Hello,

We sell end-of-line packing equipment from a catalogue to small food and parts packers. Many still stack cartons by hand. We want to offer them a six-axis collaborative palletizing arm on a fixed column, with a vacuum gripper, at about 500 stations a year.

It must carry a 20 kg carton at 1,700 mm reach. A typical site has an 800 x 1,200 mm pallet, 150 mm high, with its long edge 300 mm from the column's middle, and stacks to 1.8 m above the floor. Cartons start at 400 x 250 mm across the top and 200 mm high. The gripper must not overhang the smallest one. We need six cartons a minute, each placed within 1 mm of the last.

People will work beside it without a fence, so ISO 10218 and ISO/TS 15066 apply. If the mains fails, the arm must stay where it is and keep its carton. A trapped person must be freed without mains.

Halls run from 0 to 50 °C and are dusty and sometimes splashed, so we ask for IP54. Our control cabinet supplies 48 V DC, 1,300 W at most, and has a small battery for emergencies. Plant air is 5.5 bar in 10 mm tube. Customers also fit their own tools, so the tool face must be ISO 9409-1-50-4-M6, with 24 V for sensors beside it.

The station has to fit a 400 x 400 mm patch of floor where it is anchored, and weigh less than 170 kg so that a pallet truck and a small hoist can place it. Our customers' fitters should be able to swap a failed joint.

The arm, column and gripper together should cost us no more than 14,000 euros to build. Processes and suppliers are up to you.

Regards

The designer's answer:

**What the pallet asks of the arm**

I start at the carton and work back. The gripper and wrist put the last pitch axis, J5, 294 mm above the carton's top: 102 mm to the tool face and 192 mm to the cups' lips. The lowest carton top is at 350 mm and the highest at 1,800 mm, so J5 works between 644 and 2,094 mm. The middle of that is 1,369 mm. I put the shoulder axis J2 at 1,380 mm, which is a 1,150 mm column plus 230 mm of arm.

With the pallet centred on the column, its far corner is 1,253 mm from the column's axis. The tool runs 176 mm beside that axis, so the arm needs 1,240 mm in its own plane. With 736 mm of drop, that is 1,442 mm from J2, inside the 1,700 mm.

The near edge decides how I divide the reach. A narrow carton there, with J5 level with J2, lies 387 mm from the shoulder. Links of 1,000 and 700 mm, folded to 165°, still stand 371 mm out, which leaves 16 mm. Nearly equal links, 855 and 845 mm, come in to about 222 mm. They can fold that far only if the forearm passes beside the upper arm, so I offset it by 157 mm. That leaves 53 mm between the tubes. A fork elbow in one plane would stop the fold early.

**Torque, and what has to give it**

The carton alone puts 20 x 9.81 x 1.7 = 334 N m on J2. The arm and gripper bring my estimate to 680 N m at J2 and 291 N m at J3.

Placing within 1 mm rules out ordinary planetary gears: three arcminutes of play is 1.5 mm at 1,700 mm. I use strain wave units with frameless motors inside hollow joints. J2's motor gives 6 N m. At 100:1 and 75% efficiency that is 450 N m, too little. At 160:1 it is 720 N m, and 3,200 rpm still gives 120°/s. J3 has 3.5 x 120 x 0.75 = 315 N m.

J1 lifts nothing. With about 100 kg m² at full stretch, its rated 520 N m would reach 120°/s in 0.4 s, though the 1,300 W supply slows the end of that. J4 carries the hand and carton 129 mm aside, about 34 N m, against 52 rated. Gripped 100 mm further out, a full carton would bring that to 54, so heavy ones must be gripped near their middle. On J5 a carton gripped 100 mm off centre asks 20 N m. At full stretch, J1's acceleration adds 20 x 5.2 x 1.7 x 0.394 = 70 N m on J4, and its top speed 20 x 2.09² x 1.7 x 0.394 = 59 on J5, so the controller must slow J1 there. J6 turns a 600 x 400 mm carton of 0.87 kg m², which 52 N m brings to 180°/s in about 0.05 s.

J2's gear is rated at 520 N m at 2,000 rpm, and a full load passes that beyond about 1,300 mm. The pallet's far corner is nearer. Further out, at a cycle's mean of 700 rpm, the gear keeps its rated life up to 520 x (2,000 / 700)^(1/3) = 738 N m, which its maker must confirm. The next gear size would make both shoulder castings larger.

Three module sizes serve the six joints: one for J1 and J2, one for J3, one for J4 to J6. This is mainly for the cost aim. It doubles the quantity of the shoulder's gears and motors and triples the wrist's, and one set of spares serves several joints.

**Housings, links and column**

Each module needs concentric seats for reducer, stator and rear bearing, and a room for wires behind the motor. All but J4's also need a side branch to the next link. I sand-cast the T-shaped housings in A356. A core makes the wire room, and all seats are bored in one chucking. Die casting would need slides and draft for that room, and its tools would not pay at 500 or 1,000 a year. The in-line J4 housing has no branch, so it is turned from 6061.

Bolting links together through outside flanges would add a screw head's width all round. Instead, each spigot enters a socket and takes radial countersunk screws. At J2's peak of 1,140 N m, each of the 16 M6 screws takes 1,140 / (16 x 0.076) = 940 N. At the upper arm's root, where it bends the seam, the worst take twice that; an 8.8 screw shears at about 9,600 N. A pin clocks the spigot and a silicone band covers the screws, except at J4's rear end, where a hose clamp does.

The links are drawn 6061 tubes, 130 x 5 and 78 x 4 mm. Welding on the ends would soften the T6 metal and pull the spigots out of line. I bond turned ends over 50 and 40 mm and pin them. At J2's peak, the upper arm's bond sees about 1,140,000 / (π x 60² x 50) = 2 MPa, and at J3's peak the forearm's sees about 3. Toughened epoxy shears at over 20; tests must show what heat and fatigue leave.

The column is 180 mm square S235 tube with an 8 mm wall. Under 680 N m its top tilts enough to lower the tool by about 0.24 mm. A 120 mm tube of the same wall would give about 0.85 mm, and sway that much further at each stop.

The large covers, like the small ones, are moulded PC-ABS on foam gaskets. Felt rings close the 2 mm running gaps.

**Power inside, air outside**

Power and bus wires run from drive to drive through the hollow shafts, as loose silicone wires that twist with each joint. The bores are 25 mm as far as the elbow and 9 mm in the wrist. Two 8 mm air tubes cannot pass 9 mm, so the gripper's air and valve cables go outside in a 27 mm corrugated hose. It has loops at the shoulder and wrist, and slides through two holders beside the elbow. Slack for J1 hangs inside the column.

On J1 to J3 an aluminium bridge carries the drive's heat into the casting.

Two extruded bars carry 44 bellows cups of 24 N each, 1,056 N against a carton's 196 N. Each bar has its own ejector, but one bar alone doesn't hold a full carton: hanging 49 mm aside, it pulls 196 x (0.5 + 49 / 30.5) = 413 N on the inner row, which holds 264. For that, each ejector would have to serve cups in both bars. The bars are also the vacuum chambers, which saves manifolds and tubing.

**Building and mending it**

Each module is finished on the bench: stator bonded in, reducer and rotor lowered in as one unit, then brake, output flange, encoders and drive. The column is then held down and the foot bolted on with six M10. The supply plug goes on through a 110 x 130 mm hand hole. Then the joints and links go on in turn. To swap a joint, a fitter rolls the band aside or takes off the hose clamp, removes the radial screws and unplugs the harnesses. The bus plugs' housings also have to come off their wires, as they cannot pass the holes in the boards.

**Checked against the request**

- 20 kg at 1,700 mm: to be tested for holding and lifting, missed at full pace. J2's motor gives 720 N m against 680 and J3's 315 against 291, only 6 and 8% more, and that rests on estimated masses and 75% efficiency, which cold grease lowers. Below 71%, J2 needs a longer motor or a warm-up run. The gear is then above its rated 520. I estimate that full acceleration there asks 1,280 N m, above the 1,140 peak. The 1,300 W supply also limits J2 to less than 80°/s there. The controller must slow such moves, also for J1's output bearing. The carton must hang below the wrist: held sideways, one 200 mm high would ask 20 x 9.81 x 0.394 = 77 N m of J5, above its rated 52.
- Pallet and stack height: met for reach, with 1,442 mm needed at a centred pallet's worst corner and a 154° fold against 165° at the near edge. Missed for clearance: the shoulder's cover sweeps about 313 mm from the column's axis and its hose loop about 450, so a stack above 1.3 m, 300 mm away, blocks part of J1's turn. Cartons must come in on the shoulder's side, so that J1 turns it away from the stack. Placing at the near corner on the other side still turns its cover out to about 303 mm, so the pallet must be shifted toward the infeed; a layout has to show how far, and that every place is still reached.
- Smallest carton: met; the gripper is about 363 x 193 mm, the carton 400 x 250.
- Six cartons a minute, and 1 mm: to be tested, the pace also with the arm slowed for people nearby.
- Mains failure: met on paper for the arm, missed for the carton, which is held only for a time. The brakes hold 8 x 160 = 1,280 N m at J2 and 480 at J3, against 680 and 291, and the ejector valves open without current. The ejectors go on using air, so once a stopped compressor's tank is empty the carton drops. Air-saving ejectors with non-return valves, run on the cabinet's battery, and an air tank that cannot empty back into the plant's line must hold it until it is set down; tests must size the tank.
- Freeing a person: missed for someone under the arm; the cabinet's battery opens one brake at a time, and J2's lets up to 680 N m of weight sink. The battery must also drive the joints slowly, to lift the arm off; its size has to be worked out. There is no lever on the arm.
- ISO 10218 and TS 15066: missed at full speed, else to be tested. J1 can swing a carton at 2.09 x 1.7 = 3.6 m/s, so a floor scanner must slow the arm near people, to a speed that contact tests set; this costs pace. The 53 mm between the folding tubes is under the 100 that ISO 13854 asks for a hand, so J3's force there must be limited too. Each joint reads both motor and output position, and J1's brake is only 4 N m, so that a stop does not drag the wrist through its brakes.
- IP54 and 0 to 50 °C: to be tested, with a heat run on J2's drive.
- 48 V and 1,300 W: met for 48 V, to be tested for 1,300 W. The planner caps the sum of the axes at 1,240 W, as brakes, boards and tools need about 60 W.
- 5.5 bar in 10 mm tube: met at the push-in elbow.
- Tool face and 24 V: met, with four M6 on a 50 mm circle, a 31.5 mm recess, and two M8 sockets for the 24 V. The 6 mm pin is glued into the gripper's post and slides into the flange. Standing out of the flange, it would keep off any customer's tool that has no hole for it.
- Floor patch: met, 360 mm square on the 400.
- Mass: met at a budget of 150 kg against 170, of which the column and its plates are 72 by volume; the first station is to be weighed.
- Joint swap: to be tested with a customer's fitter. The modules come apart with hand tools, but the bus plugs have to be refitted on their wires.
- 14,000 euros: not costed; suppliers' prices have to be added up before release. The shared modules, sand castings, plain tubes and extruded bars serve it.

The outside hose is the weakest point. At the ends of the full turns I expect it to bend on 40 to 45 mm, about half of what suits it, so it is a wearing part and programs should keep away from there. After a full turn of J1, the drawn-out loop has to be fed back by hand. No joint has a hard stop; software guards the limits. A torn air tube drops the carton; as cardboard leaks, the non-return valves can only delay that, so the arm must then set it down at once. The wrist's loop bends on about 60 mm even as drawn. That loop must be led wider, as no joint limit eases a bend it already has. Wear tests must set how tightly the hose may bend, and safety-rated limits must stop each joint before that; this costs some turn.

What I do next, as the model that follows has none of it yet:

1. Settle the scanner, battery, gripper air, wrist loop and joint limits; release waits for all five.
2. Lay out the infeed and the pallet's place, also before release.
3. Have the gear maker confirm the reducers, which are built to order around stock cup sets.

design.py (build123d, millimetres) builds the pieces and their assembly, and ends with product, the parts list, where each made piece names the folder of its shop programs. Its other words: bodies: what moves as one, the first standing still; joins: how the copies of a body hold; joints: a tree, each at 0 in the pose drawn; holds_by: the pair that keeps a setting, or hand, or load; couples: gears, screws, belts and cables; order: each copy with the way it comes from, and how far; show: about six seconds of the product at work; stands: false if it is held, hung or bolted down; mounted: what a wall, door or bench holds; yearly: how many are made in a year; spec: the ratings, loads, sizes and flows of such a product; drives: what moves each axis; tools: tool points with their payload; unit: two parts of one bought reducer or screw; harnesses: wires and cables with their ends, holds and runs, cut to length; tolerances: datums, sizes and fits that matter, by piece. Part 1 of 4:

FILE: design.py
"""Six-axis palletizing collaborative arm, 20 kg at 1,700 mm, on a fixed column, with a twin-bar vacuum gripper."""

import math
from collections import defaultdict
from dataclasses import dataclass

from build123d import *


# ---------------------------------------------------------------- axes and pose

COLUMN_HEIGHT = 1150
SHOULDER_HEIGHT = 230  # mounting face to J2
UPPER_ARM = 855  # J2 to J3
FOREARM = 845  # J3 to J5
SHOULDER_OFFSET = 204  # J1 to the upper arm's plane
ELBOW_OFFSET = 157  # back to the forearm's plane
WRIST_OFFSET = 129  # along J5 to J6, which so lies 176 beside J1
UPPER_ARM_RISE = 35  # degrees above level
FOREARM_FALL = 72  # degrees below level
TOOL_TURN = -6

# ---------------------------------------------------------------- fits and standard threads

SLIP = 0.04  # spigots and pilots, off the shaft
CLOSE = 0.02  # code rings and sliding bearing rings, off the shaft
BEARING_PRESS = 0.012  # on the ring that spins; the other ring slides, and the bearings have C3 clearance
PIN_PRESS = 0.02  # a through hole is reamed so much under its ISO 2338 m6 pin, as no floor stops the pin
BOND = 0.1  # play of a bonded seat
LEAD_IN = 0.5
RUNNING_GAP, FELT = 2, 2.4  # between two links, and the seal that is squeezed into it
HEAD_SINK = 0.4  # countersunk heads under a round rim
PITCH = {3: 0.5, 4: 0.7, 5: 0.8, 6: 1, 8: 1.25, 10: 1.5}
TAP_DRILL = {3: 2.5, 4: 3.3, 5: 4.2, 6: 5, 8: 6.8, 10: 8.5}
CLEARANCE = {3: 3.4, 4: 4.5, 5: 5.5, 6: 6.6, 8: 9, 10: 11}
COUNTERBORE = {3: 6, 4: 7.5, 5: 9, 6: 11, 8: 14}
CAP_HEAD = {3: (5.5, 2.5), 4: (7, 3), 5: (8.5, 4), 6: (10, 5), 8: (13, 6), 10: (16, 8)}  # ISO 4762: head, key
SUNK_KEY = {4: 2.5, 5: 3, 6: 4}  # ISO 10642
SUNK_HEAD = 2.24  # ISO 10642, in diameters
G18, G14 = (9.73, 0.907, 8.8), (13.16, 1.337, 11.8)  # ISO 228 pipe threads: major diameter, pitch, tap drill
M10_FINE, M20_FINE = (10, 0.75, 9.3), (20, 1.5, 18.5)
KEY, KEY_LENGTH, KEY_PROUD, KEY_AT = 4, 8, 3, 7  # the pin that clocks a spigot, and how far inside the mouth it lies
KEY_NOTCH = (KEY + 0.1, KEY_AT + KEY / 2 + 0.5)  # width and depth


@dataclass(frozen=True)
class Socket:
    """A link's mouth: the next spigot goes in, clocked by a pin, and is held by radial countersunk screws under a band."""
    od: float
    rim: float  # under the band
    bore: float
    depth: float
    edge: float  # from the mouth to the screws
    screw: int
    length: int
    count: int

    spigot = property(lambda s: s.bore - (0.1 if s.bore > 100 else SLIP))


SHOULDER_SOCKET = Socket(od=166, rim=163, bore=152, depth=20, edge=11, screw=6, length=16, count=16)
UPPER_ARM_SOCKET = Socket(od=134, rim=131, bore=121, depth=18, edge=10.5, screw=5, length=12, count=12)
# As wide as the elbow's housing, so that its rim squeezes the felt against that housing's face
ELBOW_SOCKET = Socket(od=143, rim=140, bore=130, depth=18, edge=10.5, screw=5, length=12, count=12)
FOREARM_SOCKET = Socket(od=96, rim=93, bore=83, depth=18, edge=10.5, screw=5, length=12, count=12)
WRIST_SOCKET = Socket(od=76, rim=74, bore=67, depth=13, edge=7.2, screw=4, length=10, count=8)
ROLL_SOCKET = Socket(od=78, rim=78, bore=70, depth=13, edge=7.2, screw=4, length=10, count=8)
BAND_PROUD, BAND_STRETCH = 0.5, 0.01  # a band is drawn with its bore as moulded and its outside as fitted


@dataclass(frozen=True)
class Module:
    """One size of joint. Its z runs toward the output and its x into the side branch."""
    name: str
    socket: Socket  # that takes the output flange
    side: Socket  # of the side branch
    od: float  # housing
    wall: float
    front: float  # z of the housing's front face
    slant: float  # z at which the cover's seam crosses the axis
    crown: float  # z of the cover's face
    crown_radius: float
    panel: tuple  # sunk in a large cover's face: its diameter, and that of the button in its middle
    size: int  # strain wave reducer
    ratio: int
    gear_set: tuple  # of the stock cup set: the cup's length, the ring gear's width, the cup's boss and the bore that is ordered in it
    gear_length: float
    gear_sunk: float  # how far the reducer's output reaches into the output flange
    gear_body: float
    gear_flange: tuple  # diameter of the ring gear and the output bearing, and the length that the screws go through
    gear_screws: tuple  # circle, count, thread, length
    gear_input: tuple  # the reducer's hollow input shaft: bore, outside
    input_screws: tuple  # circle, count, thread, length
    output: tuple  # diameters of the output bearing's track and of its crossed rollers
    output_screws: tuple  # circle, count, thread, length
    motor: tuple  # stator diameter, stack, end winding, stator bore, rotor bore
    bearing: tuple  # of the rotor's tail: bore, outside, width
    tube_bearing: tuple  # between the rotor and the hollow output shaft
    spring: tuple  # wave spring: outside, inside, sheet, working height
    shaft: tuple  # rotor shaft's tail: outside, bore, across the brake's flats, code ring's seat
    tube: tuple  # hollow output shaft: outside, bore
    brake: tuple  # diameter, length, ohms
    brake_screws: tuple  # circle, thread, length
    rings: tuple  # code rings of motor and output
    post_circle: float
    cover_post: float
    lugs: tuple  # of the cover: degrees from x, depth
    board: tuple  # drive board: diameter, flats at +y and -y, x of the notch
    grommets: tuple  # in the drive board's middle and in its notch
    reader: tuple  # encoder board: diameter, centre hole, flats at +y and -y, and the first flat's turn toward the brake's leads
    torque: tuple  # rated and peak at the output, rated at the motor, brake
    grams: tuple  # reducer, stator, rotor, brake

    lip = property(lambda m: m.front + RUNNING_GAP / 2)  # the output flange's back
    face = property(lambda m: m.lip + m.gear_sunk)  # the reducer's output face
    nose = property(lambda m: m.front + RUNNING_GAP + m.socket.depth)  # the output flange's front
    gear_back = property(lambda m: m.face - m.gear_length)
    seat = property(lambda m: m.gear_back + GEAR_COVER)  # the ring gear's back and the cup's rim
    cup_end = property(lambda m: m.seat + m.gear_set[0])
    input_face = property(lambda m: m.gear_back - 1)
    cam = property(lambda m: (m.seat, m.seat + m.gear_set[1]))
    stack_front = property(lambda m: m.gear_back - 1 - m.motor[2])
    stack_back = property(lambda m: m.stack_front - m.motor[1])
    hub = property(lambda m: m.stack_back - 1)  # rear face of the magnets' seat
    tube_bearing_z = property(lambda m: m.hub + 3)
    cup = property(lambda m: m.motor[0] / 2 + max(m.wall - 1, 4.5))  # outer radius of the wall round the stator
    wall_front = property(lambda m: m.stack_back - m.motor[2] - 1)
    wall_back = property(lambda m: m.wall_front - m.bearing[2] - 1)
    pad = property(lambda m: (m.cup - 1.5, m.wall_back - BRAKE_PILOT))  # radius and z of the faced ring round the brake
    rear_bearing = property(lambda m: m.wall_back + m.spring[3])
    brake_back = property(lambda m: m.wall_back - m.brake[1])
    ring_face = property(lambda m: m.brake_back - POST + READ_GAP)
    reader_z = property(lambda m: m.brake_back - POST)
    board_z = property(lambda m: m.reader_z - BOARD - POST)
    post_top = property(lambda m: m.board_z - BOARD - m.cover_post)
    lead_radius = property(lambda m: (m.motor[0] + m.motor[3]) / 4 - 0.5)
    lead_hole = property(lambda m: 6 if m.size < 25 else 10)


SHOULDER = Module(
    "Shoulder", SHOULDER_SOCKET, SHOULDER_SOCKET, od=170, wall=7, front=95, slant=-56, crown=-100, crown_radius=8, panel=(110, 32),
    size=45, ratio=160, gear_set=(50.3, 19, 72, 33),
    gear_length=73, gear_sunk=7, gear_body=132, gear_flange=(155, 49), gear_screws=(143, 16, 6, 60),
    gear_input=(52, 64), input_screws=(58, 6, 4, 40), output=(116, 8), output_screws=(94, 12, 8, 16),
    motor=(130, 25, 6.5, 102, 87), bearing=(40, 52, 7), tube_bearing=(30, 37, 4), spring=(51.6, 46, 0.6, 2.4),
    shaft=(38, 31, 36, 35), tube=(32, 25), brake=(100, 20, 130), brake_screws=(88, 5, 20), rings=(60, 44),
    post_circle=74, cover_post=30, lugs=(50, 7), board=(132, 58, 52, 62), grommets=("Large", "Large"), reader=(84, 28, 31, 38, 15),
    torque=(520, 1140, 6, 8), grams=(6750, 1060, 440, 1050))
ELBOW = Module(
    "Elbow", ELBOW_SOCKET, UPPER_ARM_SOCKET, od=144, wall=6, front=83, slant=-45, crown=-86, crown_radius=14, panel=(92, 28),
    size=40, ratio=120, gear_set=(45.6, 17, 64, 33),
    gear_length=65, gear_sunk=6, gear_body=117, gear_flange=(135, 41), gear_screws=(126, 16, 5, 50),
    gear_input=(46, 59), input_screws=(52, 6, 4, 35), output=(100, 7), output_screws=(84, 16, 6, 16),
    motor=(115, 20, 6.5, 87, 72), bearing=(40, 52, 7), tube_bearing=(30, 37, 4), spring=(51.6, 46, 0.6, 2.4),
    shaft=(38, 31, 36, 35), tube=(32, 25), brake=(84, 16, 170), brake_screws=(74, 4, 20), rings=(60, 44),
    post_circle=74, cover_post=30, lugs=(50, 6), board=(118, 48, 48, 55), grommets=("Small", "Large"), reader=(84, 28, 31, 38, 15),
    torque=(300, 600, 3.5, 4), grams=(4400, 760, 300, 600))
WRIST = Module(
    "Wrist", WRIST_SOCKET, WRIST_SOCKET, od=78, wall=4, front=55, slant=-31, crown=-60, crown_radius=12, panel=(),
    size=20, ratio=100, gear_set=(28.8, 7.5, 32, 16),
    gear_length=42, gear_sunk=5, gear_body=60, gear_flange=(72, 19), gear_screws=(66, 12, 3, 25),
    gear_input=(21, 30), input_screws=(25.5, 4, 3, 25), output=(50, 3.5), output_screws=(40, 8, 4, 10),
    motor=(58, 14, 4.5, 42, 32), bearing=(17, 26, 5), tube_bearing=(12, 18, 4), spring=(25.6, 21.4, 0.3, 1.4),
    shaft=(16.5, 13, 15.5, 15), tube=(13, 9), brake=(50, 12, 330), brake_screws=(42, 3, 16), rings=(34, 22),
    post_circle=43, cover_post=12, lugs=(72, 4.5), board=(67, 27, 27, 29), grommets=("Small", "Small"), reader=(51, 9, 21.5, 21.5, 0),
    torque=(52, 107, 0.75, 1), grams=(770, 165, 65, 150))
BASE_BRAKE = 4  # N m; J1 holds no weight, and a harder stop would pull the wrist through its brakes

SHOULDER_BRANCH = SHOULDER_OFFSET - SHOULDER.front - RUNNING_GAP
ELBOW_BRANCH = 92
PITCH_BRANCH = 62
HAND_BRANCH = WRIST_OFFSET - WRIST.front - RUNNING_GAP
ROLL_BACK = -66  # z of the roll housing's rear end, under a hose clamp
GEAR_COVER = 3  # the reducer's back cover, which is its pilot in the housing
OUTPUT_PILOT = 2  # length by which the output flange is centred on the reducer's output
LEDGE = 3.5  # floor of a socket
BRAKE_PILOT = 1.5  # depth of the recess that centres the brake
BRIDGE_WIDTH, BRIDGE_WEB, BRIDGE_LEG, BRIDGE_Y = 15, 4, 12, 20  # takes a power stage's heat to the housing
GAP_PAD, GAP_PAD_X = (50, 1), -8  # length and thickness
SKIRT = (9, 1.2, 4)  # sheds water off J1's gap: width, wall, overhang
SPRING_BITE = 0.3  # a wave spring is drawn so far into its seats; free, it is twice its working height
CROTCH_RADIUS = 3
COVER_SLANT = 20
COVER_WALL = 2.5
COVER_DRAFT = 1
COVER_WELL = 6.6
PANEL_DEPTH, PANEL_SLOPE = 0.4, 0.6
COVER_FLOOR = 2.5  # under the screw heads
POST_SOCKET = (6.5, 2.5)  # in the cover, over each standoff: bore and depth
LUG, LUG_REACH, LUG_PLAY, LUG_DRAFT = 2.6, 6, 0.3, 0.55  # the cover's ribs, which end as lugs inside the housing
LUG_ROOT = 0.8  # the round between a lug and the cover's wall
GASKET, GASKET_FITTED, GASKET_WIDTH = 3, 2, 3.8  # closed-cell EPDM foam
GASKET_SHIFT = {"Shoulder": -0.55, "Elbow": 0.35, "Wrist": 0.35}  # along the seam, clear of the cover's gate
BOARD = 1.6
POST = 6  # standoffs under the boards
POST_ANGLES = (60, 180, 300)
READ_GAP = 1.4  # code rings to the encoder board; its sensors are 0.9 high
CODE_RING, CODE_RING_GAP = 2.5, 0.5  # the output's ring is so thick, and runs so far inside the motor's

# Sockets on the drive boards: x, y in the module's frame and the turn
PLUGS = {
    "Shoulder": {"motor": (-8, 40, 0), "brake": (-29, 46, 0), "encoder": (0, -46, 0), "branch": (39, -5, 90), "axis": (0, -23, 0)},
    "Elbow": {"motor": (-7, 37, 0), "brake": (-25, 39, 90), "encoder": (0, -42, 0), "branch": (33, -5, 90), "axis": (0, -15, 0)},
    "Wrist": {"motor": (-4, 22, 0), "brake": (-17.5, 22, 0), "encoder": (0, -22, 0), "branch": (16.5, -1, 90), "axis": (-3, -11.5, 0)},
}
PEGS, PEG_HOLE = {"Shoulder": [(2.87, -43.18), (-18.87, -43.18)]}, 3  # of the Molex Mega-Fit motor socket
GROMMETS = {"Large": (13, 9), "Small": (7, 4.4), "Fine": (7, 3.2)}  # hole in the board, bore
GROMMET_LIP = 1.2
SHAFT_BUSH = 6  # length of the bush that grips the wires where they leave J6

# ---------------------------------------------------------------- column and foot

COLUMN_WIDTH, COLUMN_WALL, COLUMN_CORNER = 180, 8, 16
FLOOR_PLATE, FLOOR_PLATE_THICK, FLOOR_PLATE_CORNER = 360, 20, 20
PLATE_CHAMFER = 1  # on the open edges of both plates
ANCHOR_PITCH, ANCHOR_HOLE = 150, 18
DRAIN, FIXTURE_PITCH = 100, 130  # holes in the floor plate, inside the tube; the two small ones hold it on the mill
TOP_PLATE, TOP_PLATE_THICK = 256, 24
PLUG_HOLE = 120  # in the top plate, with room for fingers round the plug's nut
HAND_HOLE, HAND_HOLE_HEIGHT = (110, 130, 25), 1025  # in the column's back, to reach that plug: width, height, corner radius
HAND_COVER, HAND_COVER_THICK, HAND_SCREWS = (140, 160, 8), 2, (120, 140)
ROBOT_CABLE, CABLE_CLIP_HEIGHT = 14, 925  # a clip under the hand hole takes the cable's weight and any tug off the plug
HARNESS_CLIP, HARNESS_CLIP_RADIUS = 9, 48  # on the inlet plate; it keeps J1's twist off the socket's solder cups
COLUMN_TUBE = COLUMN_HEIGHT - FLOOR_PLATE_THICK - TOP_PLATE_THICK
OUTLET, OUTLET_HEIGHT = 40, 1050
ENTRY_HEIGHT = 100  # air and the gripper's cables come in at the back
CLIP, CLIP_WIDTH, CLIP_WALL, CLIP_EAR = 16, 12, 2, 9  # cushioned clamp for the gripper's tubes: bore, band, wall, from its bore to its screw
LOOP_CLIP, LOOP_BOTTOM = (-45, 870), 440  # the tubes' slack for J1 hangs inside the column: x and height of its clip, and its lowest point
Y_PLACE, Y_FALL = (25, 1010), 45  # x and height of the Y on the same wall, and its degrees below level
Y_STEM, Y_BRANCHES, Y_OUTLETS = (18, 24), (14, 26), (-7, 7)  # diameters and lengths
VALVE_PLACE, VALVE_FALL = (36, 816), 14  # the string of air fittings on the column: y and height of its ball valve, and its degrees below level
VALVE_LENGTH, VALVE_FLATS, VALVE_THREAD, VALVE_BORE, VALVE_BALL, VALVE_STEM = 42, 20, 9, 8, 12.5, 5
VALVE_NECK, VALVE_HANDLE = (10, 12), (24, 5.5, 6)  # diameter and height; length, width and height
COUPLING, COUPLING_LENGTH, COUPLING_SLEEVE, COUPLING_NECK = 20, 50, (23, 18), 12  # the quick coupling's socket, its sleeve, and the plug's neck
COUPLING_PLUG, AIR_FLATS, AIR_BORE, AIR_FITTING = 24, 17, 7.5, 24  # what shows of the plug; hexagons; clear bore; the straight fitting's length
AIR_ELBOW = (18, 16.5, 27)  # body, from the seat to the tube's axis, and from the thread's axis to the collar's end
FOOT_HEIGHT = SHOULDER_HEIGHT - SHOULDER.front - RUNNING_GAP
FOOT, FOOT_FLANGE, FOOT_NECK, FOOT_WAIST = 220, 16, 168, 80
FOOT_CIRCLE, FOOT_BOLTS, FOOT_POCKET, POCKET_FLARE, POCKET_DRAFT = 196, 6, 22, 45, 1.5
FOOT_BOLT = 30  # M10; its threads are blind, clear of the column's weld
FOOT_SPOT = (19, 2)  # under the bolts' heads
FOOT_RECESS = (166, 28)  # so deep that the supply socket ends 3 inside the sole
INLET_PLATE, INLET_PLATE_THICK = 165, 5  # shuts the foot from below
INLET_SCREWS = (155, 6)  # circle and count
EARTH_RADIUS = 45
INLET_TAIL, INLET_PROUD = 12, 20
DOWEL, DOWEL_LENGTH, DOWEL_PROUD = 8, 20, 8
DOWEL_SLOT = (DOWEL + 0.04, 11, 2)  # in the foot's rim, for the second dowel: width, height, and how far it runs on inward

# ---------------------------------------------------------------- links

UPPER_TUBE, FOREARM_TUBE = (130, 5), (78, 4)  # outside, wall
# Each tube end is finished loose, and its plug is bonded into the tube with toughened epoxy and pinned. The drives' peak torques put
# 2 MPa on the upper arm's lap and 3 on the forearm's
TUBE_LAP, TUBE_PLAY = 10, 0.3  # the lap is in walls of the tube
UPPER_PIN, FOREARM_PIN, LINK_PIN_SINK, LINK_PINS = (6, 10), (4, 8), 0.2, 4
TIE_RIB = 8  # inside each tube end, for the tie bracket
TIE_SHEET, TIE_WIDTH, TIE_SCREWS, TIE_TONGUE = 1.5, 9, 18, 22  # thickness, width of foot and tongue, the screws' pitch, the tongue's length
TIE_WAIST, TIE_AT = (6, 5), 15  # width and length of the tongue's waist, which keeps the tie, and its height
SHOULDER_END, ELBOW_END, FOREARM_END, WRIST_END = 48, 24, 188, 1.5  # shoulder to tube; the forearm's seams, pins and screws lie under its two band clamps
BEND_MOUTH = ELBOW_OFFSET - ELBOW.front - RUNNING_GAP
BEND_REACH = 94
BEND_CORNER = (75, 53)  # the elbow bend's sections fan out from this line
BEND_ROWS = [(0, 75, 71.5, 10), (15, 74, 70, 8), (30, 70.5, 66, 7), (45, 65.5, 60.5, 6.5), (60, 59.5, 54.5, 7), (75, 54.5, 50, 8.5), (90, 53, 48, 10)]  # angle, centre, radius, wall
UPPER_TUBE_LENGTH = UPPER_ARM - SHOULDER_BRANCH - SHOULDER_END - ELBOW_BRANCH - ELBOW_END
ROLL_AT = FOREARM - PITCH_BRANCH - RUNNING_GAP - WRIST.front  # J4's module along the forearm
FOREARM_TUBE_LENGTH = ROLL_AT + ROLL_BACK - WRIST_END - BEND_REACH - FOREARM_END

# ---------------------------------------------------------------- tool end: z up from the flange's face

TOOL_END = 45
FLANGE_THICK, FLANGE_SPIGOT = 9, 2
TOOL_BORE = 59
TOOL_SCREW_CIRCLE, TOOL_SCREWS = 66, 6
ISO_CIRCLE, ISO_RECESS, ISO_RECESS_DEPTH, ISO_PIN = 50, 31.5, 6, 6  # ISO 9409-1-50-4-M6
FLANGE_PIN = 12  # length of the pin that is glued into the gripper's post; half of it stands out, into the flange
LIGHT_RING, LIGHT_BOTTOM = 79, 22.5
LED_STRIP, LED_GROOVE, LED_HEIGHT = (5, 1.6), (70, 5.5), 26.75  # width and thickness; floor and width
LED_LEAD_ANGLE, LED_LEAD_HOLE = 195, 4
LIGHT_TOP = TOOL_END - WRIST_SOCKET.depth
TOOL_SOCKET_HEIGHT, TOOL_SOCKET_SEAT, TOOL_SOCKET_ANGLES = 15.75, 37.2, (30, 90)
TOOL_SOCKET_TAIL = 8
TOOL_BOARD, TOOL_BOARD_CIRCLE, TOOL_BOARD_FLAT = 54, 40, 11
TOOL_BOARD_TURN, TOOL_BOARD_ANGLES = sum(TOOL_SOCKET_ANGLES) / 2, (90, 180, 270)
TOOL_BOARD_HEIGHT = FLANGE_THICK + FLANGE_SPIGOT + POST
TOOL_PLUGS = {"bus": (-0.5, 0, 90), "port 1": (8.8, -10, 90), "port 2": (8.8, 10, 90), "ring": (-12, 13, 0)}

# ---------------------------------------------------------------- gripper

POST_LENGTH, POST_SHAFT, POST_BORE, POST_FLANGE, POST_FLANGE_THICK = 78, 28, 16, 63, 8
POST_BLEND = 5  # between the shaft and each flange
PLATE, PLATE_SCREW_X = (104, 145, 8), 44
PLATE_CLIP_Y = 60  # holds the tubes behind the post
RAIL, RAIL_LENGTH, RAIL_Y, RAIL_CORE, RAIL_CAP = 25, 180, 60, 5, 3
SLOT = [(3.1, 0), (3.1, 2), (5.5, 2), (5.5, 4), (3.2, 6.5)]  # half width and depth of the 6 mm T-slot
RAIL_SINK = 7  # heads of the bars' screws
SPACER = 6
BAR, BAR_X, BAR_SLOT_X = (56, 344, 34), 49, 18
BAR_WALL, BAR_ROOF = 6, 10
END_CAP = 7
END_GASKET, END_GASKET_FITTED = 1, 0.85
END_SCREWS = [(side * x, z) for side in (-1, 1) for x, z in ((25, -10), (25, -21), (14, -31))]
CUP, CUP_HEIGHT, CUP_FOLD, CUP_PITCH, CUPS_IN_ROW = 30, 36, 27.6, 30.5, 11
CUP_PLACES = [(side * CUP_PITCH / 2, (k - (CUPS_IN_ROW - 1) / 2) * CUP_PITCH) for side in (-1, 1) for k in range(CUPS_IN_ROW)]
EJECTOR, EJECTOR_Y = (20, 50, 20), 125
PLATE_TOP = -POST_LENGTH
RAIL_TOP = PLATE_TOP - PLATE[2]
BAR_TOP = RAIL_TOP - RAIL - SPACER

# ---------------------------------------------------------------- hose

HOSE, HOSE_BORE = 27, 20
HOSE_ROOT, HOSE_PITCH = 24, 8  # of its corrugations
HOSE_END, HOSE_COLLAR = (-120, -74, 23), (38, 26)  # where it hangs beside the foot, from the mounting face; its collar's diameter and length
HOSE_CLIP, HOSE_CLIP_HEIGHT, HOSE_CLIP_TURN, HOSE_CLIP_LEAN = 24, 226, 195, 45  # behind the base housing: width, its screw's place, lean
HOLDER_BORE, HOLDER_WALL, HOLDER_LENGTH, HOLDER_ROUND = 40, 4, 22, 1.5
HOLDER_SLIT, HOLDER_DRAFT, HOLDER_NECK, HOLDER_NECK_WIDTH = 1.5, 0.6, 5, 18
HOLDER_STAND = 44  # tube's skin to the hose's middle
HOLDER_LUG, HOLDER_LUG_SCREW = 35, 29.5
STRAP, STRAP_WIDTH, STRAP_EAR, STRAP_SCREW, STRAP_SLIT = 2.5, 22, 19, 11.5, 3
HOLDER_EYE = HOLDER_STAND - STRAP_SCREW  # from the hose's middle to the screw in the holder's neck
# Link, along it, turn about it, and whether a bush grips the hose; it slides through the two holders beside the elbow.
CLAMPS = [("upper arm", 280, 9, True), ("upper arm", 735, 19, False), ("forearm", 290, 31, False), ("forearm", ROLL_AT + ROLL_BACK + 1.3, -4, True)]
# The last holder's bracket hangs from a boss behind J6's housing, so that J6 winds only the bare tubes round the post.
HAND_BOSS, HAND_BOSS_FACE, HAND_BOSS_DROP, HAND_BOSS_SCREWS = 28, 47, 5, 14  # diameter, from J6, under J5, the screws' pitch
BRACKET, BRACKET_LEG, BRACKET_REACH = 4, 24, 79  # sheet, the leg's width, and from J6 to where the tab's bend begins
BRACKET_TAB, BRACKET_EYE = (17, 34, 33), 24  # from, to and length; its hole, along it
BRACKET_TAB_RISE, BRACKET_TAB_LEAN = 40, 20  # degrees up from level, and outward in its own plane


# ---------------------------------------------------------------- sketches and holes

UP, DOWN = (0, 0, 1), (0, 0, -1)
ON_FLOOR, HANGING = (Align.CENTER, Align.CENTER, Align.MIN), (Align.CENTER, Align.CENTER, Align.MAX)


def polar(radius, angle, z=0.0):
    return radius * math.cos(math.radians(angle)), radius * math.sin(math.radians(angle)), z


def circle_of(diameter, count, z, start=0.0):
    return [polar(diameter / 2, start + 360 * k / count, z) for k in range(count)]


def point(place, *local):
    return tuple((place * Pos(*local)).position)


def way(place, *local):
    return tuple((place * Pos(*local)).position - place.position)


def outline(corners, plane=Plane.XZ):
    """A closed sketch through corners: (u, v), (u, v, chamfer) or (u, v, 0, radius)."""
    with BuildSketch(plane, mode=Mode.PRIVATE) as sketch:
        with BuildLine():
            Polyline(*[corner[:2] for corner in corners], close=True)
        make_face()
        for corner in (corner for corner in corners if len(corner) > 2):
            vertex = sketch.vertices().sort_by_distance((*corner[:2], 0))[0]
            chamfer(vertex, corner[2]) if corner[2] else fillet(vertex, corner[3])
    return sketch.sketch


def ring_profile(bore, outside, low, high, edge=0.0):
    broken = (edge,) if edge else ()
    return [(r / 2, z, *broken) for r, z in ((bore, low), (outside, low), (outside, high), (bore, high))]


@dataclass(frozen=True)
class Drilled:
    """A hole from a point on a face; blind ones end in the drill's point."""
    at: tuple
    along: tuple
    d: float
    depth: float
    through: bool = False
    tap: float = 0
    pitch: float = 0
    thread: float = 0
    counterbore: tuple = ()
    countersink: float = 0
    reamed: bool = False


def tapped(at, along, size, screwed_in):
    """A blind thread with two pitches to spare under the screw, and two more drilled."""
    thread = math.ceil(screwed_in + 2 * PITCH[size])
    return Drilled(at, along, TAP_DRILL[size], thread + 2 * PITCH[size], tap=size, pitch=PITCH[size], thread=thread)


def tapped_through(at, along, size, depth, **more):
    major, pitch, core = size if isinstance(size, tuple) else (size, PITCH[size], TAP_DRILL[size])
    return Drilled(at, along, core, depth, True, major, pitch, depth, **more)


def clear(at, along, size, depth, sunk=0.0):
    return Drilled(at, along, CLEARANCE[size], depth, True, counterbore=(COUNTERBORE[size], sunk) if sunk else ())


def hole_body(hole):
    mouth = (hole.tap or hole.d) / 2
    side = [(mouth, 0)]
    if hole.counterbore:
        side = [(hole.counterbore[0] / 2, 0), (hole.counterbore[0] / 2, hole.counterbore[1]), (mouth, hole.counterbore[1])]
    if hole.countersink:
        side = [(hole.countersink / 2, 0), (mouth, hole.countersink / 2 - mouth)]
    if hole.through:
        side += [(mouth, hole.depth), (0, hole.depth)]
    else:
        side += [(mouth, hole.thread), (hole.d / 2, hole.thread)] if hole.tap else []
        side += [(hole.d / 2, hole.depth), (0, hole.depth + 0.3 * hole.d)]
    section = Face(Wire.make_polygon([(0, 0, 0), *[(r, 0, z) for r, z in side]]))
    return Plane(hole.at, z_dir=hole.along) * Solid.revolve(section, 360, Axis.Z)


def drill(holes):
    add([hole_body(hole) for hole in holes], mode=Mode.SUBTRACT)


def turned(profile, holes=()):
    with BuildPart() as part:
        revolve(outline(profile), Axis.Z)
        if holes:
            drill(holes)
    return part.part


# ---------------------------------------------------------------- sockets, spigots, bands and seals

def screw_angles(socket):
    return [(k + 0.5) * 360 / socket.count for k in range(socket.count)]


def socket_holes(socket, mouth):
    """mouth: the middle of the socket's end, with z pointing out of it."""
    return [Drilled(point(mouth, *polar(socket.rim / 2, a, -socket.edge)), way(mouth, *polar(-1, a)), CLEARANCE[socket.screw],
                    (socket.rim - socket.bore) / 2 + 0.5, True, countersink=SUNK_HEAD * socket.screw + 2 * HEAD_SINK)
            for a in screw_angles(socket)]


def spigot_holes(socket, z, wall=0.0):
    screwed_in = socket.length + HEAD_SINK - (socket.rim - socket.bore) / 2
    places = [(polar(socket.bore / 2, a, z), polar(-1, a), socket.screw) for a in screw_angles(socket)]
    return [tapped_through(*place, wall + 0.5) if wall else tapped(*place, screwed_in) for place in places]


def key_hole(socket, z, wall=0.0):
    return Drilled(polar(socket.bore / 2, 0, z), (-1, 0, 0), KEY - PIN_PRESS if wall else KEY,
                   wall + 0.5 if wall else KEY_LENGTH - KEY_PROUD + 1, bool(wall), reamed=True)


def cut_key_notch(socket, mouth):
    with Locations(mouth * Pos(socket.bore / 2 - 1, 0, 0)):
        Box(socket.od, *KEY_NOTCH, align=(Align.MIN, Align.CENTER, Align.MAX), mode=Mode.SUBTRACT)


def cut_socket(socket, mouth):
    plane, axis = Plane(mouth * Plane.XZ.location), Axis(mouth)
    bore = [(0, 0), (socket.bore / 2 + LEAD_IN / 2, 0), (socket.bore / 2, -LEAD_IN / 2), (socket.bore / 2, -socket.depth), (0, -socket.depth)]
    revolve(outline(bore, plane), axis, mode=Mode.SUBTRACT)
    revolve(outline(ring_profile(socket.rim, socket.od + 10, -socket.depth, 0), plane), axis, mode=Mode.SUBTRACT)
    cut_key_notch(socket, mouth)
    drill(socket_holes(socket, mouth))


def band_profile(socket):
    return ring_profile(round(socket.rim * (1 - BAND_STRETCH), 1), socket.od + 2 * BAND_PROUD, -socket.depth, 0)


SKIRT_PROFILE = ring_profile(round(SHOULDER.od * (1 - BAND_STRETCH), 1), SHOULDER.od + 2 * SKIRT[1], -SKIRT[0], 0)


def gap_seal(socket):
    with BuildPart() as seal:
        with BuildSketch():
            Circle(socket.od / 2 + BAND_PROUD)
            Circle(socket.bore / 2 + 0.5, mode=Mode.SUBTRACT)
        extrude(amount=FELT)
    return seal.part


# ---------------------------------------------------------------- joint housings and covers

def branch_mouth(branch):
    return Plane((branch, 0, 0), x_dir=(0, 0, 1), z_dir=(1, 0, 0)).location


def cover_plane(m, lift=0.0):
    """The slanted seam; its normal points into the cover."""
    normal = Vector(-math.sin(math.radians(COVER_SLANT)), 0, -math.cos(math.radians(COVER_SLANT)))
    return Plane(Vector(0, 0, m.slant) + normal * lift, x_dir=(-normal.Z, 0, normal.X), z_dir=normal)


def seats_profile(m):
    """From the front: the reducer's recess and pilot, the stator's seat and shoulder, the rear bearing's bore."""
    recess, stator = m.gear_flange[0] / 2 + 0.25, (m.motor[0] + BOND) / 2
    return [(recess, m.front), (recess, m.seat), (m.gear_body / 2, m.seat, LEAD_IN), (m.gear_body / 2, m.gear_back - 1),
            (stator, m.gear_back - 1), (stator, m.stack_back), (m.motor[0] / 2 - 1, m.stack_back), (m.motor[0] / 2 - 1, m.wall_front),
            (m.bearing[1] / 2, m.wall_front), (m.bearing[1] / 2, m.wall_back)]


def gear_holes(m):
    circle, count, size, length = m.gear_screws
    return [tapped(at, DOWN, size, length - m.gear_flange[1]) for at in circle_of(circle, count, m.seat, 180 / count)]


def bridge_legs(m):
    """The wrist's small power stages need no heat bridge."""
    return [] if m is WRIST else [(side * (m.brake[0] / 2 - 1 + BRIDGE_LEG / 2), BRIDGE_Y) for side in (-1, 1)]


def rear_holes(m):
    z = m.pad[1]
    brake = [tapped_through(at, UP, m.brake_screws[1], m.wall_front - m.wall_back) for at in circle_of(m.brake_screws[0], 3, m.wall_back)]
    bridge = [tapped_through((*at, z), UP, 4, m.wall_front - z) for at in bridge_legs(m)]
    return brake + bridge + [Drilled((0, m.lead_radius - 0.5, z), UP, m.lead_hole, m.wall_front - z, True)]


def housing_skin(m, front, branch, back):
    with BuildPart() as skin:
        with Locations((0, 0, back)):
            Cylinder(m.od / 2, front - back, align=ON_FLOOR, rotation=(0, 0, 180))
        with Locations(branch_mouth(0)):
            Cylinder(m.side.od / 2, branch, align=ON_FLOOR)
        fillet(skin.edges().filter_by(GeomType.BSPLINE), CROTCH_RADIUS)
    return skin.part


def housing_room(m, branch, back, stock=0.0):
    """The cored room behind and round the motor's cup, and the cable way from the side branch into it."""
    inside, cup, (pad, face) = m.od / 2 - m.wall, m.cup, m.pad
    web, floor = m.seat - math.ceil(gear_holes(m)[0].depth) - 4, m.wall_back
    kept = [(0, m.front), (m.od / 2 - 1, m.front), (m.od / 2 - 1, web, 0, 2), (cup, web, 0, 2), (cup, floor, 0, 1), (pad, floor),
            (pad, face - stock), (0, face - stock)]
    with BuildPart() as room:
        with Locations((0, 0, back)):
            Cylinder(inside, (web if inside - cup > 6 else floor) - back, align=ON_FLOOR, rotation=(0, 0, 180))
        with Locations(branch_mouth(0)):
            Cylinder(m.side.bore / 2 - LEDGE, branch, align=ON_FLOOR)
        revolve(outline(kept, Plane.XZ.rotated((0, 0, 180))), Axis.Z, mode=Mode.SUBTRACT)
    return room.part


HOSE_CLIP_HOLES = [tapped_through(polar(SHOULDER.od / 2, 90 - HOSE_CLIP_TURN, SHOULDER_HEIGHT - HOSE_CLIP_HEIGHT), polar(-1, 90 - HOSE_CLIP_TURN), 5, SHOULDER.wall + 0.5)]
BOSS_SEAT = Plane((-HAND_BOSS_FACE, 0, HAND_BOSS_DROP), x_dir=UP, z_dir=(-1, 0, 0)).location
BOSS_HOLES = [tapped(point(BOSS_SEAT, side * HAND_BOSS_SCREWS / 2, 0, 0), (1, 0, 0), 5, 14 - BRACKET) for side in (-1, 1)]


def housing(m, branch, more_holes=(), boss=False):
    skin, room = housing_skin(m, m.front, branch, m.crown), housing_room(m, branch, m.crown)
    with BuildPart() as part:
        add(skin)
        if boss:
            with Locations(BOSS_SEAT):
                Cylinder(HAND_BOSS / 2, HAND_BOSS_FACE - m.cup, align=HANGING)
        split(bisect_by=cover_plane(m), keep=Keep.BOTTOM)
        add(room, mode=Mode.SUBTRACT)
        revolve(outline([(0, m.front), *seats_profile(m), (0, m.wall_back)]), Axis.Z, mode=Mode.SUBTRACT)
        with Locations((0, 0, m.wall_back)):
            Cylinder(m.brake[0] / 2, BRAKE_PILOT, align=HANGING, mode=Mode.SUBTRACT)
        cut_socket(m.side, branch_mouth(branch))
        drill([*gear_holes(m), *rear_holes(m), *more_holes])
    return part.part


ROLL_MOUTH = Pos(0, 0, ROLL_BACK) * Rot(180, 0, 0)
ROLL_PROFILE = [(WRIST.od / 2, ROLL_BACK), (WRIST.od / 2, WRIST.front, 0.3), *seats_profile(WRIST),
                (WRIST.brake[0] / 2, WRIST.wall_back), (WRIST.brake[0] / 2, WRIST.pad[1]),
                (ROLL_SOCKET.bore / 2, WRIST.pad[1]), (ROLL_SOCKET.bore / 2, ROLL_BACK, LEAD_IN)]
ROLL_HOLES = gear_holes(WRIST) + rear_holes(WRIST) + socket_holes(ROLL_SOCKET, ROLL_MOUTH)


def make_roll_housing():
    with BuildPart() as part:
        revolve(outline(ROLL_PROFILE), Axis.Z)
        cut_key_notch(ROLL_SOCKET, ROLL_MOUTH)
        drill(ROLL_HOLES)
    return part.part


def cover_form(m, inset):
    """The cover's outside (inset 0) or its inside (inset one wall), running on past the seam, less the three screw wells."""
    lean = math.tan(math.radians(COVER_DRAFT))
    skirt = m.slant + m.od / 2 * math.tan(math.radians(COVER_SLANT)) + 2
    rim, top = m.od / 2 - inset, m.crown + inset
    floor = m.post_top + (POST_SOCKET[1] if inset else -COVER_FLOOR)
    well, deep = COVER_WELL / 2 + 0.7 * inset, floor - m.crown + 1
    panel, sunk = [], top + PANEL_DEPTH
    if m.panel and not inset:
        edge, button = (size / 2 for size in m.panel)
        panel = [(edge, top), (edge - PANEL_SLOPE, sunk), (button + PANEL_SLOPE, sunk), (button, top)]
    with BuildPart() as form:
        revolve(outline([(0, skirt), (rim, skirt), (rim - (skirt - top) * lean, top, 0, m.crown_radius - inset), *panel, (0, top)]), Axis.Z)
        with Locations(*[polar(m.post_circle / 2, a, floor) for a in POST_ANGLES]):
            Cone(well + deep * 2 * lean, well, deep, align=HANGING, mode=Mode.SUBTRACT)
            if inset:
                Cone(POST_SOCKET[0] / 2, POST_SOCKET[0] / 2 + 0.4, POST_SOCKET[1], align=HANGING)
    return form.part


def cover_lugs(m):
    """Four ribs down the skirt, which run on past the seam and centre the cover in the housing."""
    (first, deep), edge, outside, lugs = m.lugs, m.od / 2 - m.wall - LUG_PLAY, cover_form(m, COVER_WALL / 2), []
    for angle in (first, 180 - first, 180 + first, -first):
        seam = m.slant - polar(edge, angle)[0] * math.tan(math.radians(COVER_SLANT))
        tip, step = seam + LUG_REACH, seam - GASKET_FITTED - 3
        side = [(edge - deep - 0.8, m.crown), (m.od / 2, m.crown), (m.od / 2, step), (edge + 0.1, step), (edge - 0.1, tip, 1.2), (edge - deep, tip)]
        with BuildPart() as lug:
            with BuildSketch(Plane.XY.offset(m.crown).rotated((0, 0, angle))):
                Rectangle(m.od, LUG, align=(Align.MIN, Align.CENTER))
            extrude(amount=tip - m.crown, taper=LUG_DRAFT)
            extrude(outline(side, Plane.XZ.rotated((0, 0, angle))), LUG, both=True, mode=Mode.INTERSECT)
            add(outside, mode=Mode.INTERSECT)
        lugs.append(lug.part)
    return lugs


def cover_hollow(m):
    inside, lugs = cover_form(m, COVER_WALL), cover_lugs(m)
    with BuildPart() as hollow:
        add(inside)
        add(lugs, mode=Mode.SUBTRACT)
        fillet(hollow.edges(Select.NEW), LUG_ROOT)
    return hollow.part


def cover_holes(m):
    return [clear(polar(m.post_circle / 2, a, m.post_top - COVER_FLOOR), UP, 3, COVER_FLOOR) for a in POST_ANGLES]


def cover(m):
    outside, inside, lugs = cover_form(m, 0), cover_hollow(m), cover_lugs(m)
    with BuildPart() as part:
        add(outside)
        add(inside, mode=Mode.SUBTRACT)
        split(bisect_by=cover_plane(m, GASKET_FITTED), keep=Keep.TOP)
        add(lugs)
        drill(cover_holes(m))
    return part.part


def cover_gasket(m):
    long, short = m.od / 2 / math.cos(math.radians(COVER_SLANT)) - 0.6, m.od / 2 - 0.4
    with BuildPart() as gasket:
        with BuildSketch():
            Ellipse(long, short)
            Ellipse(long - GASKET_WIDTH, short - GASKET_WIDTH, mode=Mode.SUBTRACT)
        extrude(amount=GASKET)
    return gasket.part


# ---------------------------------------------------------------- shafts and flanges of a joint

TUBE_STEP = 1  # the hollow shaft's ends are turned down by this
PILOT = 3
RING_HUB = POST - READ_GAP + 3.5  # length of the motor's code ring


def rotor_shaft_profile(m):
    """From the tail: the code ring's seat, the brake's, the journal, the magnets' seat and the pilot; inside, the tube bearing's seat."""
    end, bore, ring, journal = m.shaft[0] / 2, m.shaft[1] / 2, (m.shaft[3] - CLOSE) / 2, (m.bearing[0] + BEARING_PRESS) / 2
    shoulder, seat, collar = m.bearing[0] / 2 + 1.25, (m.motor[4] - BOND) / 2, m.motor[4] / 2 + 2
    pilot, race, floor = (m.gear_input[0] - SLIP) / 2, (m.tube_bearing[1] - BEARING_PRESS) / 2, m.tube_bearing_z
    tail, stop, rear = m.ring_face + CODE_RING + 1, m.ring_face + RING_HUB, m.rear_bearing + m.bearing[2]
    magnets, nose, lead = m.stack_front + 1, m.input_face + PILOT, floor + m.tube_bearing[2] + 1
    return [(bore, tail, 0.2), (ring, tail, 0.3), (ring, stop), (end, stop), (end, m.wall_back), (journal, m.wall_back + 1), (journal, rear),
            (shoulder, rear), (shoulder, m.hub), (seat, m.hub, LEAD_IN), (seat, magnets), (collar, magnets), (collar, m.input_face, LEAD_IN),
            (pilot, m.input_face), (pilot, nose, 0.3), (race + 0.25, nose, 0.2), (race + 0.25, lead + 1), (race, lead), (race, floor),
            (race - 1.2, floor), (race - 1.2, floor - 0.5), (bore, floor - 0.5)]


def rotor_shaft_holes(m):
    circle, count, size, _ = m.input_screws
    return [clear(at, DOWN, size, m.input_face - m.hub) for at in circle_of(circle, count, m.input_face)]


def rotor_shaft(m):
    with BuildPart() as shaft:
        revolve(outline(rotor_shaft_profile(m)), Axis.Z)
        with Locations((0, 0, m.wall_back)), PolarLocations(m.shaft[2] / 2, 2):
            Box(m.shaft[0], m.shaft[0], m.brake[1], align=(Align.MIN, Align.CENTER, Align.MAX), mode=Mode.SUBTRACT)
        drill(rotor_shaft_holes(m))
    return shaft.part


def tube_seat(m):
    return m.tube[0] - TUBE_STEP


def ring_seat(m):
    return m.tube_bearing[0] - TUBE_STEP


def dish(m):
    """The hollow in the output flange in which the wires turn: its radius and the z of its floor."""
    circle, _, size, _ = m.output_screws
    return (circle - COUNTERBORE[size]) / 2 - 1, m.nose - (2 if m is WRIST else 3)


def hollow_shaft_profile(m):
    outside, bore, seat, top = m.tube[0] / 2, m.tube[1] / 2, (tube_seat(m) - SLIP) / 2, dish(m)[1]
    ring, journal, step = (ring_seat(m) - CLOSE) / 2, (m.tube_bearing[0] - CLOSE) / 2, m.tube_bearing_z + m.tube_bearing[2] + 0.5
    return [(bore, m.ring_face, 0.3), (ring, m.ring_face, 0.3), (ring, m.ring_face + CODE_RING), (journal, m.ring_face + CODE_RING),
            (journal, step), (outside, step), (outside, m.face), (seat, m.face), (seat, top, 0.3), (bore, top, 0, 1)]


def output_flange_profile(m):
    """Its back is hollow: it seats and centres on the reducer's output, and clears the output bearing's outer ring."""
    rim, pilot, bore, (wide, floor) = m.socket.spigot / 2, m.output[0] / 2, tube_seat(m) / 2, dish(m)
    relief, step = (m.gear_body + RUNNING_GAP) / 2, m.face - OUTPUT_PILOT
    return [(bore, m.face, 0.2), (pilot, m.face), (pilot, step, 0.3), (relief, step), (relief, m.lip, 0.3), (rim, m.lip, 0.3), (rim, m.nose, 1),
            (wide, m.nose), (bore, floor)]


def output_sink(m):
    return m.output_screws[2] + 0.5


def output_flange_holes(m):
    circle, count, size, _ = m.output_screws
    return [clear(at, DOWN, size, m.nose - m.face, output_sink(m)) for at in circle_of(circle, count, m.nose)]


def output_rim_holes(m):
    mouth = m.nose - m.socket.depth
    return spigot_holes(m.socket, mouth + m.socket.edge) + [key_hole(m.socket, mouth + KEY_AT)]


def output_flange(m):
    return turned(output_flange_profile(m), output_flange_holes(m) + output_rim_holes(m))


def bridge_top(m):
    return m.board_z + GAP_PAD[1]


def bridge_holes(m):
    return [Drilled((*at, bridge_top(m)), UP, CLEARANCE[4], m.pad[1] - bridge_top(m), True, countersink=SUNK_HEAD * 4 + 2 * HEAD_SINK) for at in bridge_legs(m)]


def bridge_screw(m):
    """The longest that ends inside the rear wall."""
    return 5 * math.floor((m.wall_front - bridge_top(m) - HEAD_SINK) / 5)


def heat_bridge(m):
    span, height = 2 * bridge_legs(m)[1][0], m.pad[1] - bridge_top(m)
    with BuildPart() as bridge:
        with Locations((0, BRIDGE_Y, m.pad[1])):
            Box(span + BRIDGE_LEG, BRIDGE_WIDTH, height, align=HANGING)
            Box(span - BRIDGE_LEG, BRIDGE_WIDTH, height - BRIDGE_WEB, align=HANGING, mode=Mode.SUBTRACT)
        drill(bridge_holes(m))
    return bridge.part


# ---------------------------------------------------------------- bought parts of a joint

def raceway(m, play):
    """The crossed rollers' track, from the back to the front."""
    radius, half = m.output[0] / 2 + play, m.output[1] * math.sqrt(0.5)
    middle = m.cup_end + 1 + half
    return [(radius, middle - half), (radius + half, middle), (radius, middle + half)]


def input_hub(m, play):
    """The back cover's hub, which holds the input bearing and reaches into the cam: its radius and the z of its end."""
    return m.gear_input[1] / 2 + m.bearing[2] - 1 + play, m.gear_back + m.bearing[2] + play


def input_race(m, play):
    """The track of the sealed ball bearing that locates the input shaft, from the back to the front."""
    radius, middle = m.gear_input[1] / 2 + play, m.gear_back + m.bearing[2] / 2
    return [(radius, middle - 2), (radius + 2, middle), (radius, middle + 2)]


def pitch_radius(m):
    return m.size * 2.54 / 2

def reducer_housing(m):
    """Back cover, ring gear and the output bearing's outer ring, scalloped for the screws' heads. Balls, rollers and the lip seal are left out."""
    body, flange, top, nose = (m.gear_body - SLIP) / 2, m.gear_flange[0] / 2, m.front - 1, m.face - OUTPUT_PILOT - RUNNING_GAP / 2
    teeth, ring, bore, (hub, end) = pitch_radius(m) + 0.05, m.output[0] / 2 + 0.01, m.gear_input[1] / 2 + 0.02, input_hub(m, 0)
    profile = [(bore, m.gear_back), (body, m.gear_back, 0.3), (body, m.seat), (flange, m.seat, LEAD_IN), (flange, top), (body, top),
               (body, nose, 0.3), (ring, nose), *raceway(m, 0.01)[::-1], (ring, m.cup_end), (teeth + 1, m.cup_end), (teeth + 1, m.cam[1]),
               (teeth, m.cam[1]), (teeth, m.seat - 1), (hub, m.seat - 1), (hub, end), (bore, end), *input_race(m, 0.02)[::-1]]
    (circle, count, size, _), heads = m.gear_screws, m.seat + m.gear_flange[1]
    with BuildPart() as part:
        revolve(outline(profile), Axis.Z)
        with BuildSketch(Plane.XY.offset(heads)):
            with PolarLocations((circle + size) / 2, count, 180 / count):
                SlotCenterToCenter(size, CAP_HEAD[size][0] + 0.3)
        extrude(amount=top - heads, mode=Mode.SUBTRACT)
        drill([clear(at, DOWN, size, m.gear_flange[1]) for at in circle_of(circle, count, heads, 180 / count)])
    return part.part


def reducer_output_holes(m):
    circle, count, size, length = m.output_screws
    return [tapped(at, DOWN, size, length - (m.nose - m.face - output_sink(m))) for at in circle_of(circle, count, m.face)]


def reducer_output(m):
    """The flexspline's cup, with the output bearing's inner ring on its boss."""
    ring, cup, (boss, bore), end = (m.output[0] - SLIP) / 2, pitch_radius(m), (size / 2 for size in m.gear_set[2:]), m.cup_end
    profile = [(bore, end - m.size / 5), (boss, end - m.size / 5), (boss, end - 2), (cup - 0.7, end - 2), (cup - 0.7, m.seat), (cup, m.seat), (cup, end - 1),
               (boss, end - 1), (boss, end), (ring, end), *raceway(m, -SLIP / 2), (ring, m.face, LEAD_IN), (bore, m.face, LEAD_IN)]
    return turned(profile, reducer_output_holes(m))


def input_holes(m):
    circle, count, size, length = m.input_screws
    return [tapped(at, UP, size, length - (m.input_face - m.hub)) for at in circle_of(circle, count, m.input_face)]


def wave_generator(m):
    """The cam on its hollow input hub. The joint's hollow shaft and that shaft's sealed bearing shut the grease in."""
    (bore, journal), cam, (low, high), (hub, end) = (size / 2 for size in m.gear_input), pitch_radius(m) - 0.75, m.cam, input_hub(m, 1)
    return turned([(bore, m.input_face, 0.3), (journal, m.input_face), *input_race(m, 0), (journal, end), (hub, end), (hub, low), (cam, low), (cam, high),
                   (0.85 * cam, high), (0.85 * cam, end + m.size / 8), (bore + m.size / 4, end + m.size / 8), (bore + m.size / 4, high), (bore, high)], input_holes(m))


def stator(m):
    od, _, winding, bore, _ = m.motor
    low, high = m.stack_back, m.stack_front
    coil_in, coil_out = bore / 2 + 0.8, od / 2 - 1.6
    return turned([(bore / 2, low), (coil_in, low), (coil_in, low - winding, 1.2), (coil_out, low - winding, 1.2), (coil_out, low), (od / 2, low, LEAD_IN),
                   (od / 2, high), (coil_out, high), (coil_out, high + winding, 1.2), (coil_in, high + winding, 1.2), (coil_in, high), (bore / 2, high)])


def rotor(m):
    return turned(ring_profile(m.motor[4], m.motor[3] - 1.2, m.stack_back - 1, m.stack_front + 1, LEAD_IN))


def bearing_ring(sizes, inner):
    """The outer ring carries the balls and seals, and reaches into the inner ring's groove."""
    bore, outside, width = sizes
    land = bore / 2 + (outside - bore) * 0.16 + (0 if inner else 0.02)
    track = [(land, 0), (land, 0.3 * width), (land - 0.5, 0.5 * width), (land, 0.7 * width), (land, width)]
    seat = (bore if inner else outside) / 2
    return turned([*track, (seat, width, 0.3), (seat, 0, 0.3)])


def wave_spring(m):
    """Three waves, drawn as flat crests and ramps."""
    outside, inside, sheet, high = *m.spring[:3], m.spring[3] + SPRING_BITE
    steps = [(0, 0), (15, 0), (60, high - sheet), (75, high - sheet), (120, 0)]
    with BuildPart() as spring:
        for wave in (0, 120, 240):
            for (start, z0), (end, z1) in zip(steps, steps[1:]):
                shares = [k / 4 for k in range(5)]
                loft([outline(ring_profile(inside, outside, z0 + (z1 - z0) * s, z0 + (z1 - z0) * s + sheet),
                              Plane.XZ.rotated((0, 0, wave + start + (end - start) * s))) for s in shares])
    return spring.part


def brake_sink(m):
    """The screws end half a millimetre inside the housing's rear wall."""
    return m.wall_front - 0.5 - m.brake_screws[2] - m.brake_back


def brake_post_holes(m):
    return [tapped(polar(m.post_circle / 2, a, m.brake_back), UP, 3, 6) for a in POST_ANGLES]


def brake_disc_radius(m):
    return m.brake_screws[0] / 2 - m.brake_screws[1]


def brake_body(m):
    """Friction plate, armature and coil body, with a channel where the motor's leads need one."""
    outside, bore, disc, z = (m.brake[0] - SLIP) / 2, m.shaft[0] / 2 + 2.4, brake_disc_radius(m) + 0.5, m.wall_back
    circle, size, _ = m.brake_screws
    with BuildPart() as body:
        revolve(outline([(bore, z), (outside, z, LEAD_IN), (outside, m.brake_back, LEAD_IN), (bore, m.brake_back), (bore, z - 4.1), (disc, z - 4.1),
                         (disc, z - 1.9), (bore, z - 1.9)]), Axis.Z)
        with Locations((0, m.lead_radius - 0.5 - m.lead_hole / 2, z)):
            Box(m.lead_hole + 1, outside, m.brake[1], align=(Align.CENTER, Align.MIN, Align.MAX), mode=Mode.SUBTRACT)
        drill([clear(at, UP, size, m.brake[1], brake_sink(m)) for at in circle_of(circle, 3, m.brake_back)] + brake_post_holes(m))
    return body.part


def brake_disc(m):
    """It slides on the shaft's two flats, so that the armature presses it against the friction plate."""
    hub, disc, z = m.shaft[0] / 2 + 2, brake_disc_radius(m), m.wall_back
    with BuildPart() as part:
        revolve(outline([(0, z - 0.5), (hub, z - 0.5), (hub, z - 2), (disc, z - 2), (disc, z - 4), (hub, z - 4), (hub, m.brake_back + 4), (0, m.brake_back + 4)]), Axis.Z)
        with BuildSketch(Plane.XY.offset(z)):
            Circle((m.shaft[0] + SLIP) / 2)
            Rectangle(m.shaft[2] + SLIP, 2 * hub, mode=Mode.INTERSECT)
        extrude(amount=-m.brake[1], mode=Mode.SUBTRACT)
    return part.part


def motor_code_ring(m):
    """z = 0 is the magnetised face."""
    bore, room, hub = m.shaft[3] / 2, m.rings[1] / 2 + CODE_RING_GAP, m.shaft[0] / 2 + 1.8
    return turned([(room, 0), (m.rings[0] / 2, 0), (m.rings[0] / 2, 4), (hub, 4), (hub, RING_HUB), (bore, RING_HUB, 0.3),
                   (bore, CODE_RING + CODE_RING_GAP), (room, CODE_RING + CODE_RING_GAP)])


def output_code_ring(m):
    return turned(ring_profile(ring_seat(m), m.rings[1], 0, CODE_RING, 0.2))


def read_radii(m):
    """Each sensor lies over the middle of its ring's face, between the two tracks: the motor's, then the output's."""
    return (m.rings[0] + m.rings[1] + 2 * CODE_RING_GAP) / 4, (m.rings[1] + ring_seat(m)) / 4


def make_gap_pad():
    with BuildPart() as pad:
        Box(GAP_PAD[0], BRIDGE_WIDTH, GAP_PAD[1], align=ON_FLOOR)
    return pad.part


def make_shaft_bush():
    return turned(ring_profile(GROMMETS["Fine"][1], WRIST.tube[1] + 0.4, -SHAFT_BUSH, 0, LEAD_IN))


def round_board(diameter, hole, flats, screws, notch=None, pegs=None):
    """flats: (direction, distance from the middle); notch: a grommet's x and hole."""
    with BuildPart() as board:
        with BuildSketch():
            Circle(diameter / 2)
            for angle, distance in flats:
                with Locations(Rot(0, 0, angle) * Pos(distance, 0)):
                    Rectangle(diameter, diameter, align=(Align.MIN, Align.CENTER), mode=Mode.SUBTRACT)
            if hole:
                Circle(hole / 2, mode=Mode.SUBTRACT)
            if notch:
                with Locations((notch[0], 0)):
                    Circle(notch[1] / 2, mode=Mode.SUBTRACT)
                    Rectangle(diameter, 0.7 * notch[1], align=(Align.MIN, Align.CENTER), mode=Mode.SUBTRACT)
            with Locations(*screws):
                Circle(CLEARANCE[3] / 2, mode=Mode.SUBTRACT)
            if pegs:
                with Locations(*pegs):
                    Circle(PEG_HOLE / 2, mode=Mode.SUBTRACT)
        extrude(amount=BOARD)
    return board.part


def post_places(m):
    return [polar(m.post_circle / 2, a) for a in POST_ANGLES]


def drive_board(m):
    """Its top looks into the cover, so its y is the module's -y."""
    middle, notch = (GROMMETS[size][0] for size in m.grommets)
    return round_board(m.board[0], middle, zip((-90, 90), m.board[1:3]), post_places(m), (m.board[3], notch), PEGS.get(m.name))


def board_grommet(hole, bore):
    lip, low, high = hole / 2 + GROMMET_LIP, -GROMMET_LIP, BOARD + GROMMET_LIP
    return turned([(bore / 2, low, 0.4), (lip, low, 0, 0.8), (lip, 0), (hole / 2, 0), (hole / 2, BOARD), (lip, BOARD), (lip, high, 0, 0.8), (bore / 2, high, 0.4)])


def encoder_board(m):
    diameter, hole, *flats, turn = m.reader
    return round_board(diameter, hole, zip((-90 - turn, 90), flats), post_places(m))


# ---------------------------------------------------------------- column and foot

ANCHORS = [(x * ANCHOR_PITCH, y * ANCHOR_PITCH) for x in (-1, 0, 1) for y in (-1, 0, 1) if x or y]
FIXTURE_HOLES = [clear((0, side * FIXTURE_PITCH / 2, FLOOR_PLATE_THICK), DOWN, 6, FLOOR_PLATE_THICK) for side in (-1, 1)]


def floor_plate_blank():
    with BuildSketch(mode=Mode.PRIVATE) as blank:
        RectangleRounded(FLOOR_PLATE, FLOOR_PLATE, FLOOR_PLATE_CORNER)
        Circle(DRAIN / 2, mode=Mode.SUBTRACT)
        with Locations(*ANCHORS):
            Circle(ANCHOR_HOLE / 2, mode=Mode.SUBTRACT)
    return blank.face()


def make_floor_plate():
    with BuildPart() as plate:
        extrude(floor_plate_blank(), FLOOR_PLATE_THICK, dir=UP)
        chamfer(plate.faces().sort_by(Axis.Z)[-1].outer_wire().edges(), PLATE_CHAMFER)
        drill(FIXTURE_HOLES)
    return plate.part


def clip_ear(bore):
    return Pos(0, -bore / 2 - CLIP_EAR, 0)


IN_COLUMN = Pos(0, 0, -FLOOR_PLATE_THICK)
HAND_SEAT = Plane((-COLUMN_WIDTH / 2, 0, HAND_HOLE_HEIGHT), x_dir=(0, -1, 0), z_dir=(-1, 0, 0)).location  # z points out of the column
HAND_PLACES = [(x * HAND_SCREWS[0] / 2, y * HAND_SCREWS[1] / 2) for x in (-1, 1) for y in (-1, 1)]
CABLE_SEAT = Plane((COLUMN_WALL - COLUMN_WIDTH / 2, 0, CABLE_CLIP_HEIGHT), x_dir=UP, z_dir=(1, 0, 0)).location
LOOP_SEAT, Y_SEAT = (Plane((x, COLUMN_WIDTH / 2 - COLUMN_WALL, z), x_dir=(-1, 0, 0), z_dir=(0, -1, 0)).location * Rot(0, 0, fall)
                     for (x, z), fall in ((LOOP_CLIP, 90), (Y_PLACE, Y_FALL)))  # the air runs along their x
VALVE = Pos((COLUMN_WIDTH + COUPLING) / 2 + CLIP_WALL, *VALVE_PLACE) * Rot(-90 - VALVE_FALL, 0, -90)  # z points to the inlet, x to the handle
